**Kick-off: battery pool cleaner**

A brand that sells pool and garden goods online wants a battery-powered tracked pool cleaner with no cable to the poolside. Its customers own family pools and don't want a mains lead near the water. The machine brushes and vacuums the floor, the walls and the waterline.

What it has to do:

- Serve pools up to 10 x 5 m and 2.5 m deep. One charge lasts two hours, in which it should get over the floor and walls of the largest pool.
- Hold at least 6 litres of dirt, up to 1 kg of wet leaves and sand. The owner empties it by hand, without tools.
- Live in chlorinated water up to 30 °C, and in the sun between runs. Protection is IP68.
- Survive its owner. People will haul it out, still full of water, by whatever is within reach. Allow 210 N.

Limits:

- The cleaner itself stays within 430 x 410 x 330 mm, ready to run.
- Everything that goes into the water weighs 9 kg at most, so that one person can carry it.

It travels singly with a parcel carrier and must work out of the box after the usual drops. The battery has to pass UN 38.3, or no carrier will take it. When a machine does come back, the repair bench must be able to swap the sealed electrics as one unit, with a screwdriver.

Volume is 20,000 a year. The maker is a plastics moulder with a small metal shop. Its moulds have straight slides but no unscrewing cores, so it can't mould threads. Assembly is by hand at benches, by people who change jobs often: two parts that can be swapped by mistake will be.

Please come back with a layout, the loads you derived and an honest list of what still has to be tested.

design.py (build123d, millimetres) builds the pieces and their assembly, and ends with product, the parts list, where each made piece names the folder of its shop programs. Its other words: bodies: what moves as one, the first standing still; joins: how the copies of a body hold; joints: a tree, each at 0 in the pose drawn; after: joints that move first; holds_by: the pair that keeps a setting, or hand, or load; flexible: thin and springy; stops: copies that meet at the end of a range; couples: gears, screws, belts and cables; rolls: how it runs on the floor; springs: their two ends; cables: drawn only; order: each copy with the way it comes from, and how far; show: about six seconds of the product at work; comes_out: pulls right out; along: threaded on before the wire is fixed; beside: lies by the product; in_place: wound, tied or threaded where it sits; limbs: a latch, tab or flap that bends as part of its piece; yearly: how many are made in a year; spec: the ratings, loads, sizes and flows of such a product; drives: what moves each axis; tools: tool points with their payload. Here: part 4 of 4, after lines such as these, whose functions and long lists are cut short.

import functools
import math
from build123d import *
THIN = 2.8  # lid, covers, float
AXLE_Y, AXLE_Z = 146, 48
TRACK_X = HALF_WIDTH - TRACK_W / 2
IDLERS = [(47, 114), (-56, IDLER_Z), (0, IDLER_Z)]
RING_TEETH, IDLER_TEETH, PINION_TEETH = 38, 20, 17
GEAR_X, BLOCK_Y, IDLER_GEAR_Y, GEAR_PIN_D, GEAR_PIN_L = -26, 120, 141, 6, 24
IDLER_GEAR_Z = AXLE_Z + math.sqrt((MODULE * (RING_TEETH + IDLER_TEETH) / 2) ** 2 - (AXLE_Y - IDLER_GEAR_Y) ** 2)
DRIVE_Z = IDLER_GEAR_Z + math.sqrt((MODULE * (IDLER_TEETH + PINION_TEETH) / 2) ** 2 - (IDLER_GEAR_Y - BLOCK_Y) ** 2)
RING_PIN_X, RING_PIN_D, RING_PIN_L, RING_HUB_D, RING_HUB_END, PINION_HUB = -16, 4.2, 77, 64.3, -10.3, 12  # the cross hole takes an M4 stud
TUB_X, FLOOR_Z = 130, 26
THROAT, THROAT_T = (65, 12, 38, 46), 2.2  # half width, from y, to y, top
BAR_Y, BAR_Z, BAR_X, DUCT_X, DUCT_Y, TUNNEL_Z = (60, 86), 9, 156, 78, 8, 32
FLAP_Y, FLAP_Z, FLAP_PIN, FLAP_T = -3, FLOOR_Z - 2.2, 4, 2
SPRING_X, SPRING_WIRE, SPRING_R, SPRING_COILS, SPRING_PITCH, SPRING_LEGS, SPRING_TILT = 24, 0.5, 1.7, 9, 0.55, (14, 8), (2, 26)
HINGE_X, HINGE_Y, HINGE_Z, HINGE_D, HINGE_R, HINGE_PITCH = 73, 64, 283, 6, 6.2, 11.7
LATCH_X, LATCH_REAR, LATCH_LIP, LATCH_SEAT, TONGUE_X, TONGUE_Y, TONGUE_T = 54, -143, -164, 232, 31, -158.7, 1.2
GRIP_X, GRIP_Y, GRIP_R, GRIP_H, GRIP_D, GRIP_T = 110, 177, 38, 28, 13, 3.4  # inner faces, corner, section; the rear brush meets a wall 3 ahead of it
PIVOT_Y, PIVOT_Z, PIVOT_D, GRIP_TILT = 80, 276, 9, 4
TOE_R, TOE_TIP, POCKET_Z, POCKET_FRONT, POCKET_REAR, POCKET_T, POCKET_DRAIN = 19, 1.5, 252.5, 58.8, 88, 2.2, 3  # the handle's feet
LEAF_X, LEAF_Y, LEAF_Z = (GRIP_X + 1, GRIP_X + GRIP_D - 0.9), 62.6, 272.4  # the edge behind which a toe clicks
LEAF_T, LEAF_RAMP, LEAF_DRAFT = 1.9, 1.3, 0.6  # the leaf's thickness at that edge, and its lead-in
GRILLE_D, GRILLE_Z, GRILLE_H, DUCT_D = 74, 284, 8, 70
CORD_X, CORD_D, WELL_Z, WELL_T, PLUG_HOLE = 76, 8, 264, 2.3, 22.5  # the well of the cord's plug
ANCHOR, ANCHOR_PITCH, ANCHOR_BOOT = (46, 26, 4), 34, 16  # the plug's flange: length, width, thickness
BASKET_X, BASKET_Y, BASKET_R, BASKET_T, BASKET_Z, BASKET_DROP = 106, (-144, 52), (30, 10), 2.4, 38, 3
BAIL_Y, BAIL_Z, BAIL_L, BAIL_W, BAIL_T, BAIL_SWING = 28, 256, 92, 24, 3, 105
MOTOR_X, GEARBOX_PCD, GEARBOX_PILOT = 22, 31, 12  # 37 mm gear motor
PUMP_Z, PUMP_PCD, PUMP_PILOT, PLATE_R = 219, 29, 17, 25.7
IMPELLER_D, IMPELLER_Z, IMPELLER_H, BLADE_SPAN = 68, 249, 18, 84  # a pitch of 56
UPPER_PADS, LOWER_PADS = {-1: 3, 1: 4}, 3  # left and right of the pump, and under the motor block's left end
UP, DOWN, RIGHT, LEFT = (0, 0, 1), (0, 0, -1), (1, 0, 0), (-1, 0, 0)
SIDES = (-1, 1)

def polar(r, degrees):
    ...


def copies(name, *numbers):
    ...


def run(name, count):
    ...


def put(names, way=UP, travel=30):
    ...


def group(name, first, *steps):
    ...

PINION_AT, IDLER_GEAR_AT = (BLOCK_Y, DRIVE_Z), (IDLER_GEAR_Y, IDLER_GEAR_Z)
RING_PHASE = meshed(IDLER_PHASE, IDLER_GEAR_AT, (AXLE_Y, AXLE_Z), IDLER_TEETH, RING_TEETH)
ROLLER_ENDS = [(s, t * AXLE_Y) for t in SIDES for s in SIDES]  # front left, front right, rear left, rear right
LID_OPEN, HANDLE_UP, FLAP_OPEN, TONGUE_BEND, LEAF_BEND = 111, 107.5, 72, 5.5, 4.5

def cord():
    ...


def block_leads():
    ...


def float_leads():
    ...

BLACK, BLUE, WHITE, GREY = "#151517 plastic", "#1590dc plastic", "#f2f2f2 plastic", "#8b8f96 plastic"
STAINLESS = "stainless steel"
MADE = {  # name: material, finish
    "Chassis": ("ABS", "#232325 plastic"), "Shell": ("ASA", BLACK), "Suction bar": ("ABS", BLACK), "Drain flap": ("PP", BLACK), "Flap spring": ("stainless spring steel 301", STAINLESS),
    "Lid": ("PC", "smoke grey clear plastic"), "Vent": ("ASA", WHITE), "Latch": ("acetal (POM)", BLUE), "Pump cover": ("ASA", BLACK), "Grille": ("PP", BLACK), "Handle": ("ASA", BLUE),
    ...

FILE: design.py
FASTENERS = {  # all in A4 stainless; the machine screws carry a locking patch
    f"ROD M4x{RING_PIN_L}": ["Ring gear pin"], "ISO10511 M4": ["Ring gear nut"],
    "TAPPING 4.2x19": ["Shell screw", "Support screw", "Block post screw"], "TAPPING 4.2x13": ["Block foot screw"], "TAPPING 3.5x19": ["Anchor screw", "Wheel screw", "Float screw"],
    "TAPPING 3.5x13": ["Bar screw", "Pump cover screw", "Block screw", "Bracket screw", "Float handle screw", "Holder screw"],
    "TAPPING 2.9x9.5": ["Side cover screw", "Latch screw", "Keeper screw", "Pump plate screw", "Shroud screw", "Board screw", "Pack board screw"],
    "ISO7045 M3x6": ["Gear motor screw"], "ISO7045 M4x6": ["Pump motor screw"], "ISO7045 M4x10": ["Impeller screw"], "DIN6799 6": ["Clip"],
    "ISO2338 6x24": ["Idler gear pin"], "ISO4035 M16x1.5": ["Cord socket nut"], "ISO4035 M12x1": ["Charging socket nut"],
}


def bought(name, material, finish, grams, *threads):
    return {"bought": name, "material": material, "finish": finish, "grams": grams, **({"threads": list(threads)} if threads else {})}


def thread(male, d, pitch, x, y, z0, z1):
    return {"male": male, "d": d, "pitch": pitch, "from": [x, y, z0], "to": [x, y, z1]}


def hinge(name, on, moves, at, axis=RIGHT, **more):
    return {"name": name, "type": "hinge", "on": on, "moves": moves, "at": list(at), "axis": list(axis), **more}


GEAR_MOTOR = "DC gear motor 24 V 20 W, 37 mm, 50:1 gearbox, centre shaft with a tang, 1.2 N m at 90 rpm"
PUMP_MOTOR = "brushless DC motor 24 V 44 W, 45 mm, 0.12 N m at 2600 rpm, ground stainless shaft on two ball bearings, with built-in driver (to 36 V, PWM speed input, 3 A limit, thermal cut-out)"
VH_PLUG = "JST VH connector, 2 poles, 10 A, top entry, with its plug"
MICRO_PLUG = "Molex Micro-Fit 3.0 connector, 2 poles in one row, 5 A, top entry, with its plug"
WIDE_PLUG = "JST VH connector, 3 ways with the middle pin left out, 10 A, top entry, with its plug"
XH_PLUG = "JST XH connector, 3 poles, 3 A, top entry, with its plug"
PH_PLUG = "JST PH connector, 2 poles, 2 A, top entry, with its plug"
CONTROL_HEADERS, PACK_HEADERS = {"J1": "Control plug", "J2": "Pump plug", "J3": "Drive plug"}, {"J1": "Pack plug", "J2": "Top plug", "J3": "Charger plug", "J4": "Tap plug", "J5": "Keypad plug"}
PUMP_SHAFT_END = IMPELLER_Z + IMPELLER_H - 1 - PUMP_Z
IDLER_BODIES = [f"{side} {name} idler" for side in ("left", "right") for name in ("crest", "front", "middle")]
OUT, HANDS = {-1: LEFT, 1: RIGHT}, {-1: "left", 1: "right"}
PADS = run("Trim float", LOWER_PADS + sum(UPPER_PADS.values()))
LID_IS_OPEN = {"latch": TONGUE_BEND, "lid": LID_OPEN}
LEAVES_ASIDE = {f"{side} handle catch": LEAF_BEND for side in HANDS.values()}
OFF_MESH = Vector(0, BLOCK_Y - IDLER_GEAR_Y, DRIVE_Z - IDLER_GEAR_Z).normalized() * 7

product = {
    "name": "Tracked pool cleaner with floating battery",
    "yearly": 20000,
    "pieces": {
        **{name: {"folder": name.lower().replace(" ", "_"), "material": material, "finish": finish} for name, (material, finish) in MADE.items()},
        **{name: {"bought": size, "material": "stainless steel 316", "finish": STAINLESS} for size, names in FASTENERS.items() for name in names},
        "Bearing outer ring": {"bought": "BEARING 608"}, "Bearing inner ring": {"bought": "BEARING 608"},
        "Float handle seal": {"bought": "ORING 5x1.5", "material": "rubber EPDM"},
        "Handle washer": bought("push-on washer for a plain 4 mm peg, 11 mm across", "stainless spring steel 301", STAINLESS, 0.5),
        "Block socket": bought("panel socket M16, 2 poles, 10 A, keyed, IP68, push-in with two O-rings, with gasket", "PA6", BLACK, 14, thread(True, 16, 1.5, 0, 0, 0, -13)),
        "Block plug": bought("push-in plug, 2 poles, 10 A, IP68, moulded on the cord with a two-hole flange and strain relief", "PVC", BLACK, 24),
        "Circlip": {**bought("circlip for bores DIN 472 22 x 1", "stainless spring steel 301", STAINLESS, 1), "flexible": True},
        "Lip seal": bought("rotary shaft seal 8 x 22 x 5, FKM, stainless spring", "rubber FKM", "black rubber", 2),
        "Block seal": bought("O-ring 190 x 3, EPDM 50 Shore", "rubber EPDM", "black rubber", 5),
        "Float seal": bought("O-ring 170 x 3, EPDM 50 Shore", "rubber EPDM", "black rubber", 5),
        "Gear motor": bought(GEAR_MOTOR, "steel", "zinc steel", 375, *(thread(False, 3, 0.5, *polar(GEARBOX_PCD / 2, a), 0, 7) for a in range(45, 360, 90))),
        "Gear motor shaft": bought(GEAR_MOTOR, "steel", "steel", 5),
        "Pump motor": bought(PUMP_MOTOR, "steel", "zinc steel", 400, *(thread(False, 4, 0.7, s * PUMP_PCD / 2, 0, 0, -7) for s in SIDES)),
        "Pump motor shaft": bought(PUMP_MOTOR, "stainless steel 316", STAINLESS, 20, thread(False, 4, 0.7, 0, 0, PUMP_SHAFT_END, PUMP_SHAFT_END - 9)),
        "Control plug": bought(VH_PLUG, "PA6", WHITE, 2), "Pump plug": bought(XH_PLUG, "PA6", WHITE, 1), "Drive plug": bought(PH_PLUG, "PA6", WHITE, 1),
        "Top plug": bought(MICRO_PLUG, "PA6", WHITE, 2), "Pack plug": bought(WIDE_PLUG, "PA6", WHITE, 2), "Charger plug": bought(PH_PLUG, "PA6", WHITE, 1),
        "Tap plug": bought("JST XH connector, 9 poles, with its plug", "PA6", WHITE, 2),
        "Keypad plug": bought("Molex SL header, 3 poles, with the keyed crimp housing of a flat tail", "PA6", WHITE, 1),
        "Keypad": bought("self-adhesive membrane switch, one push button and LED, IP68, with a flat tail", "PET", "#a9adb3 plastic", 2),
        "Tail seal": bought("potting resin, polyurethane", "resin", BLACK, 0.3),
        "Breather": bought("self-adhesive vent 9 mm, ePTFE membrane on a PET carrier, IP68, bursts at 0.5 bar", "PET", WHITE, 0.1),
        "Charging socket": bought("panel socket M12, 2 poles, keyed, IP68, with gasket", "PA6", BLACK, 8, thread(True, 12, 1, 0, 0, 0, -11), thread(True, 12, 1, 0, 0, 3, 13)),
        "Socket cap": bought("sealing cap M12", "PA6", BLACK, 4, thread(False, 12, 1, 0, 0, 0, 11)),
        "Cord socket": bought("panel socket M16, 2 poles, 10 A, keyed, IP68, with gasket", "PA6", BLACK, 14, thread(True, 16, 1.5, 0, 0, 0, -11), thread(True, 16, 1.5, 0, 0, 3, 12)),
        "Cord plug": bought("angled plug M16, 2 poles, 10 A, IP68, with coupling nut and strain relief", "PA6", BLUE, 20, thread(False, 16, 1.5, 0, 0, 0, 10)),
        "Cell": bought("lithium-ion cell 21700, 3.7 V 5 Ah", "steel", "#3f8f5a plastic", 70),
        "Thermistor": bought("NTC thermistor 10 k, epoxy bead", "epoxy", BLACK, 0.2),
    },
    "bodies": {
        "frame": [],
        "drive shaft": ["Gear motor shaft-1", "Output shaft-1", *run("Bearing inner ring", 2), "Pinion-1", "Clip-1", "Coupling slider-1"],
        "idler gear": ["Idler gear-1"],
        "front roller": ["Front tube-1", "Long brush-1", *run("End brush", 2), *(c for name in ("End plug", "Wheel", "Wheel screw") for c in copies(name, 1, 2))],
        "rear roller": ["Rear tube-1", "Long brush-2", "Short brush-1", "Ring gear-1", "Ring gear pin-1", *run("Ring gear nut", 2), *(c for name in ("End plug", "Wheel", "Wheel screw") for c in copies(name, 3, 4))],
        **{name: [f"Track idler-{k + 1}"] for k, name in enumerate(IDLER_BODIES)},
        "impeller": ["Pump motor shaft-1", "Impeller-1", "Impeller screw-1"],
        "lid": ["Lid-1", "Vent-1", "Latch-1", *run("Latch screw", 2)],
        "handle": ["Handle-1"],
        "drain flap": ["Drain flap-1"],
        "basket": ["Basket-1", "Screen-1", "Inlet-1", "Front mesh-1", "Rear mesh-1", "Top mesh-1", *run("Side mesh", 2), *run("Handle washer", 2)],
        "left basket handle": ["Left basket handle-1"], "right basket handle": ["Right basket handle-1"],
    },
    "joins": [
        ["Vent-1", "Lid-1", "glue"], ["Grille-1", "Pump cover-1", "snap"], ["Screen-1", "Basket-1", "snap"], ["Inlet-1", "Basket-1", "snap"],
        *[[ring, "Basket-1", "press"] for ring in run("Handle washer", 2)],
        *[[mesh, "Basket-1", "weld"] for mesh in ("Front mesh-1", "Rear mesh-1", *run("Side mesh", 2))], ["Top mesh-1", "Screen-1", "weld"],
        *[[f"Bush-{k + 1}", "Left support-1" if s < 0 else "Right support-1", "snap"] for k, (s, _) in enumerate(ROLLER_ENDS)],
        *[[f"End plug-{k + 1}", "Front tube-1" if y < 0 else "Rear tube-1", "glue"] for k, (_, y) in enumerate(ROLLER_ENDS)],
        *[[brush, "Front tube-1", "press"] for brush in ("Long brush-1", *run("End brush", 2))], *[[brush, "Rear tube-1", "press"] for brush in ("Long brush-2", "Short brush-1")],
        ["Circlip-1", "Shaft housing-1", "snap"], ["Clip-1", "Output shaft-1", "snap"],
        ["Shaft housing-1", "Block case-1", "glue"], *[[ring, "Output shaft-1", "press"] for ring in run("Bearing inner ring", 2)],
        *[[part, "Shaft housing-1", "press"] for part in (*run("Bearing outer ring", 2), *copies("Lip seal", 1, 2))], *[[seal, "Block cover-1", "press"] for seal in copies("Lip seal", 3, 4)],
        *[[pad, "Chassis-1" if k < LOWER_PADS else "Block cover-1", "press"] for k, pad in enumerate(PADS)],
        *[[f"{plug}-1", "Control board-1", "solder"] for plug in CONTROL_HEADERS.values()], *[[f"{plug}-1", "Pack board-1", "solder"] for plug in PACK_HEADERS.values()],
        *[[f"Cell strip-{k + step}", f"Cell-{k}", "weld"] for k in range(1, 9) for step in (0, 1)],
        ["Thermistor-1", "Cell-8", "glue"], *[[part, "Float top-1", "glue"] for part in ("Keypad-1", "Tail seal-1", "Breather-1")],
    ],
    "joints": [
        hinge("drive", "frame", "drive shaft", (GEAR_X, *PINION_AT)),
        hinge("idler gear", "frame", "idler gear", (GEAR_X, *IDLER_GEAR_AT)),
        hinge("rear roller", "frame", "rear roller", (0, AXLE_Y, AXLE_Z)),
        hinge("front roller", "frame", "front roller", (0, -AXLE_Y, AXLE_Z)),
        *[hinge(name, "frame", name, (SIDES[k // 3] * TRACK_X, *IDLERS[k % 3])) for k, name in enumerate(IDLER_BODIES)],
        hinge("impeller", "frame", "impeller", (0, BLOCK_Y, IMPELLER_Z), UP),
        hinge("lid", "frame", "lid", (0, HINGE_Y, HINGE_Z), LEFT, range=[0, LID_OPEN], after={"latch": TONGUE_BEND}, holds_by="hand"),
        hinge("handle", "frame", "handle", (0, PIVOT_Y, PIVOT_Z), range=[0, HANDLE_UP], holds_by=["Shell-1", "Handle-1"], after=LEAVES_ASIDE),
        hinge("drain flap", "frame", "drain flap", (0, FLAP_Y, FLAP_Z), range=[0, FLAP_OPEN], lifted=True),
        {"name": "basket", "type": "slide", "on": "frame", "moves": "basket", "at": [0, sum(THROAT[1:3]) / 2, BASKET_Z], "axis": list(UP), "range": [0, 250], "comes_out": True,
         "holds_by": "hand", "after": {**LID_IS_OPEN, "left basket handle": BAIL_SWING, "right basket handle": BAIL_SWING}},
        *[hinge(f"{side} basket handle", "basket", f"{side} basket handle", (s * BASKET_X, BAIL_Y, BAIL_Z), LEFT, range=[0, BAIL_SWING], after=LID_IS_OPEN, holds_by="hand") for s, side in HANDS.items()],
    ],
    "limbs": [
        {"name": "latch", "of": "Latch-1", "box": [[-TONGUE_X - 0.5, TONGUE_Y - 3, 210], [TONGUE_X + 0.5, TONGUE_Y + 2, 236]], "at": [0, TONGUE_Y - TONGUE_T / 2, 236], "axis": list(RIGHT), "range": [0, TONGUE_BEND]},
        *[{"name": f"{side} handle catch", "of": "Shell-1", "box": [[x0 - 0.3, LEAF_Y - 3, POCKET_Z + 0.5], [x1 + 0.3, LEAF_Y + 2, LEAF_Z + 3]],
           "at": [(x0 + x1) / 2, LEAF_Y - LEAF_T / 2, POCKET_Z + 0.5], "axis": list(RIGHT), "range": [0, LEAF_BEND]} for s, side in HANDS.items() for x0, x1 in [sorted(s * x for x in LEAF_X)]],
    ],
    "stops": [
        {"joint": "lid", "at": 0, "between": ["Lid-1", "Shell-1"]}, {"joint": "lid", "at": LID_OPEN, "between": ["Lid-1", "Pump cover-1"]},
        *[{"joint": "handle", "at": end, "between": ["Handle-1", "Shell-1"]} for end in (0, HANDLE_UP)],
        {"joint": "drain flap", "at": 0, "between": ["Drain flap-1", "Chassis-1"]}, {"joint": "drain flap", "at": FLAP_OPEN, "between": ["Drain flap-1", "Suction bar-1"]},
        {"joint": "basket", "at": 0, "between": ["Basket-1", "Chassis-1"]},
        *[{"joint": f"{side} basket handle", "at": end, "between": [f"{side.title()} basket handle-1", "Basket-1"]} for side in HANDS.values() for end in (0, BAIL_SWING)],
    ],
    "springs": [{"copy": "Flap spring-1", "from": ["frame", [SPRING_X + SPRING_COILS * SPRING_PITCH, FLAP_Y + SPRING_LEGS[1], FLOOR_Z - 0.2]], "to": ["drain flap", [SPRING_X, FLAP_Y - SPRING_LEGS[0], FLAP_Z - 1.2]]}],
    "couples": [
        {"follows": "idler gear", "drive": "drive", "ratio": -PINION_TEETH / IDLER_TEETH, "between": ["Idler gear-1", "Pinion-1"]},
        {"follows": "rear roller", "drive": "idler gear", "ratio": -IDLER_TEETH / RING_TEETH, "between": ["Ring gear-1", "Idler gear-1"]},
        *[{"follows": "front roller", "drive": "rear roller", "between": copies("Wheel", k, k + 2), "belt": f"Track-{k}"} for k in (1, 2)],
        *[{"follows": name, "drive": "rear roller", "between": [f"Track idler-{k + 1}", f"Wheel-{3 + k // 3}"], "belt": f"Track-{1 + k // 3}"} for k, name in enumerate(IDLER_BODIES)],
    ],
    "drives": [  # the peaks are what the current limits allow
        {"joint": "drive", "by": ["Gear motor-1", "Gear motor shaft-1"], "rated": 1.2, "peak": 1.9, "speed": 540},
        {"joint": "impeller", "by": ["Pump motor-1", "Pump motor shaft-1"], "rated": 0.12, "peak": 0.2, "speed": 15600},
    ],
    "tools": [{"on": "Basket-1", "at": [0, -30, BASKET_Z + BASKET_T], "payload_kg": 1}],  # wet leaves and sand, an estimate
    # it runs on its tracks and its brushes alike
    "rolls": {"along": [0, -1, 0], "wheels": [["front roller", "Long brush-1"], ["rear roller", "Long brush-2"]], "driven_by": "rear roller"},
    "beside": ["Float base-1"],  # in use it floats, sunk to its seam, and is towed by the cord
    "cables": [cord(), *block_leads(), *float_leads()],
    "order": [
        {"put": ["Chassis-1"]},
        group("idler gear", "Idler gear-1", put("Idler gear pin-1", RIGHT)),
        put("@idler gear", UP, 120), put(run("Keeper", 2), UP, 100), put(run("Keeper screw", 4), UP, 100), put("Gear guard-1", UP, 100),
        group("drain flap", "Drain flap-1", {"put": ["Flap spring-1"], "path": [[6.5, 0, 0], [0, 0, -15]]}),
        group("suction bar", "Suction bar-1", put("@drain flap")),
        put("@suction bar", DOWN), put(run("Bar screw", 4), DOWN),
        group("gear motor", "Motor bracket-1", put("Gear motor-1, Gear motor shaft-1", RIGHT), put(run("Gear motor screw", 4), LEFT), put("Coupling slider-1", LEFT)),
        group("control board", "Control board-1", put([f"{plug}-1" for plug in CONTROL_HEADERS.values()])),
        group("pump motor", "Pump plate-1", put("Pump motor-1, Pump motor shaft-1", DOWN, 50), put(run("Pump motor screw", 2))),
        group("block cover", "Block cover-1", put("Lip seal-3"), put("Lip seal-4"), put("@pump motor", DOWN, 85), put(run("Pump plate screw", 3), DOWN, 70), put("Block socket-1", UP, 65), put("Cord socket nut-2", DOWN)),
        # the bearings are pressed on by their inner rings, then into the housing by their outer rings; the seals follow over a fitting sleeve
        group("output shaft", "Output shaft-1", *[put(f"Bearing outer ring-{k}, Bearing inner ring-{k}", LEFT, 50) for k in (1, 2)]),
        group("shaft housing", "Shaft housing-1", put("@output shaft", LEFT, 45), put("Circlip-1", LEFT, 40), put("Lip seal-1", LEFT, 40), put("Lip seal-2", LEFT, 40)),
        group("motor block", "Block case-1", put("@shaft housing", LEFT, 160),
              {"put": ["Pinion-1"], "path": [[-18, 0, 0], [0, 0, -60]]}, put("Clip-1", (0, -1, 0), 60),
              put("@gear motor", UP, 80), put(run("Bracket screw", 2), UP, 50), put("@control board"), put(run("Board screw", 4)), put("Block seal-1"),
              put("@block cover", UP, 40), put(run("Block screw", 10), UP, 70), put("Shroud-1"), put(run("Shroud screw", 3), UP, 50), put("Impeller-1"), put("Impeller screw-1")),
        *[put(pad, UP, 100) for pad in PADS[:LOWER_PADS]],
        {"put": ["@motor block"], "path": [[0, 0, 0.3], list(OFF_MESH), [0, 0, 110]]}, put(run("Block foot screw", 2), DOWN, 130), put(run("Block post screw", 2), UP, 90),
        *[put(pad, UP, 80) for pad in PADS[LOWER_PADS:]],
        group("screen", "Screen-1", put("Top mesh-1", DOWN)),
        group("basket", "Basket-1", *[{"put": [mesh], "path": [way, [0, 0, 240]]} for mesh, way in (("Front mesh-1", [0, 3, 0]), ("Rear mesh-1", [0, -3, 0]), ("Side mesh-1", [3, 0, 0]), ("Side mesh-2", [-3, 0, 0]))],
              put("Inlet-1", DOWN, 90), *[put(copy, OUT[s]) for k, s in enumerate(SIDES, 1) for copy in (f"{HANDS[s].title()} basket handle-1", f"Handle washer-{k}")], put("@screen", UP, 80)),
        put("@basket", UP, 250),
        put("Shell-1", UP, 160), put(run("Shell screw", 4), DOWN, 200),
        group("rear roller", "Rear tube-1", put("Ring gear-1", LEFT, 150), put("Ring gear pin-1", (0, *polar(1, RING_PHASE)), 80),
              *[put(f"Ring gear nut-{k}", (0, *polar(s, RING_PHASE))) for k, s in enumerate(SIDES, 1)], put("Short brush-1", LEFT, 120), put("Long brush-2", RIGHT, 170), put("End plug-3", LEFT), put("End plug-4", RIGHT)),
        group("front roller", "Front tube-1", put("Long brush-1", RIGHT, 240), put("End brush-1", LEFT, 80), put("End brush-2", RIGHT, 80), put("End plug-1", LEFT), put("End plug-2", RIGHT)),
        group("left support", "Left support-1", put(copies("Bush", 1, 3), RIGHT)), group("right support", "Right support-1", put(copies("Bush", 2, 4), LEFT)),
        put("@rear roller", DOWN, 100), put("@left support", LEFT, 50), put(copies("Support screw", 1, 2, 3, 4), LEFT, 50),
        put("@front roller", RIGHT, 380), put("@right support", RIGHT, 50), put(copies("Support screw", 5, 6, 7, 8), RIGHT, 50),
        *[step for s, k, cover in ((-1, 0, "Left cover-1"), (1, 1, "Right cover-1")) for step in (
            put(copies("Track idler", 3 * k + 1, 3 * k + 2, 3 * k + 3), OUT[s]), put(f"Track-{k + 1}", OUT[s]), put(copies("Wheel", k + 1, k + 3), OUT[s]),
            put(copies("Wheel screw", k + 1, k + 3), OUT[s]), put(cover, OUT[s]), put(f"Side cover screw-{k + 1}", OUT[s]))],
        group("lid", "Lid-1", put("Vent-1"), put("Latch-1", UP, 40), put(run("Latch screw", 2), DOWN)),
        # the pump cover comes down a little from behind, which tucks its sills under the lid's rear edge
        put("@lid", UP, 80), put("Handle-1", UP, 50), put("Pump cover-1", (0, *polar(1, 85)), 60), put(run("Pump cover screw", 4)), put("Grille-1"),
        put("Block plug-1", UP, 100), put(run("Anchor screw", 2), UP, 40),
        group("cell pack", "Cell holder-1", put(run("Cell", 8), UP, 20), put("Cell holder-2"), put(copies("Cell strip", 1, 3, 5, 7, 9)), put(copies("Cell strip", 2, 4, 6, 8), DOWN), put("Thermistor-1", RIGHT)),
        group("pack board", "Pack board-1", put([f"{plug}-1" for plug in PACK_HEADERS.values()])),
        group("float handle", "Float handle-1", put(run("Float handle seal", 2), DOWN)),
        group("float top", "Float top-1", put("@float handle"), put(run("Float handle screw", 2), DOWN, 50), put("Keypad-1", (0, -1, 1)),
              {"put": ["Tail seal-1"], "in_place": "poured"}, put("Breather-1", DOWN, 45), put("Charging socket-1"), put("Charging socket nut-1", DOWN, 55), put("Socket cap-1")),
        group("float", "Float base-1", put("Cord socket-1", DOWN, 55), put("Cord socket nut-1", UP, 40), put("@pack board"), put(run("Pack board screw", 4)), put("@cell pack", UP, 80), put(run("Holder screw", 4)),
              put("Float seal-1"), put("@float top"), put(run("Float screw", 10), DOWN, 80), put("Cord plug-1", DOWN, 40)),
        put("@float", UP, 150),
    ],
    "show": [
        {"move": {"drive": 540, "impeller": 2160}, "seconds": 2, "steady": True},
        {"move": {"drive": 0, "impeller": 3600}, "seconds": 1.5, "steady": True},
        {"move": {"latch": TONGUE_BEND}, "seconds": 0.2},
        {"move": {"lid": LID_OPEN}, "seconds": 0.8},
        {"move": {"left basket handle": BAIL_SWING, "right basket handle": BAIL_SWING}, "seconds": 0.4},
        {"move": {"basket": 150}, "seconds": 0.8},
        {"move": {"basket": 0}, "seconds": 0.6},
        {"move": {"left basket handle": 0, "right basket handle": 0}, "seconds": 0.3},
        {"move": {"lid": 0}, "seconds": 0.6},
        {"move": {"latch": 0, **LEAVES_ASIDE}, "seconds": 0.2},
        {"move": {"handle": 85}, "seconds": 0.6},
    ],
    "spec": {
        "grams": 8000, "size": [None, None, 300], "volts": 29.6, "watts": 55, "ip": 68, "run_hours": 2,
        "flows": [{"of": "water", "bar": 0.05, "in": [25, sum(BAR_Y) / 2, BAR_Z + 6], "out": [0, BLOCK_Y + 26, GRILLE_Z - GRILLE_H - 2], "bore": 10}],
        "loads": [
            {"on": "Handle-1", "newtons": 210, "way": [0, 1, 0], "at": [0, GRIP_Y, PIVOT_Z + 7]},  # lifted full of water
            {"on": "Block plug-1", "newtons": 210, "way": [0, 0, 1], "at": [CORD_X, BLOCK_Y, WELL_Z + THIN + ANCHOR[2]]},  # hauled out by the cord
            {"joint": "lid", "newtons": 36},  # more slides the robot away
            {"joint": "rear roller", "newton_metres": 4.2},  # jammed, at the current limit
            {"in": "Block case-1", "bar": 0.5},  # the leak test, twice the greatest depth
        ],
    },
}
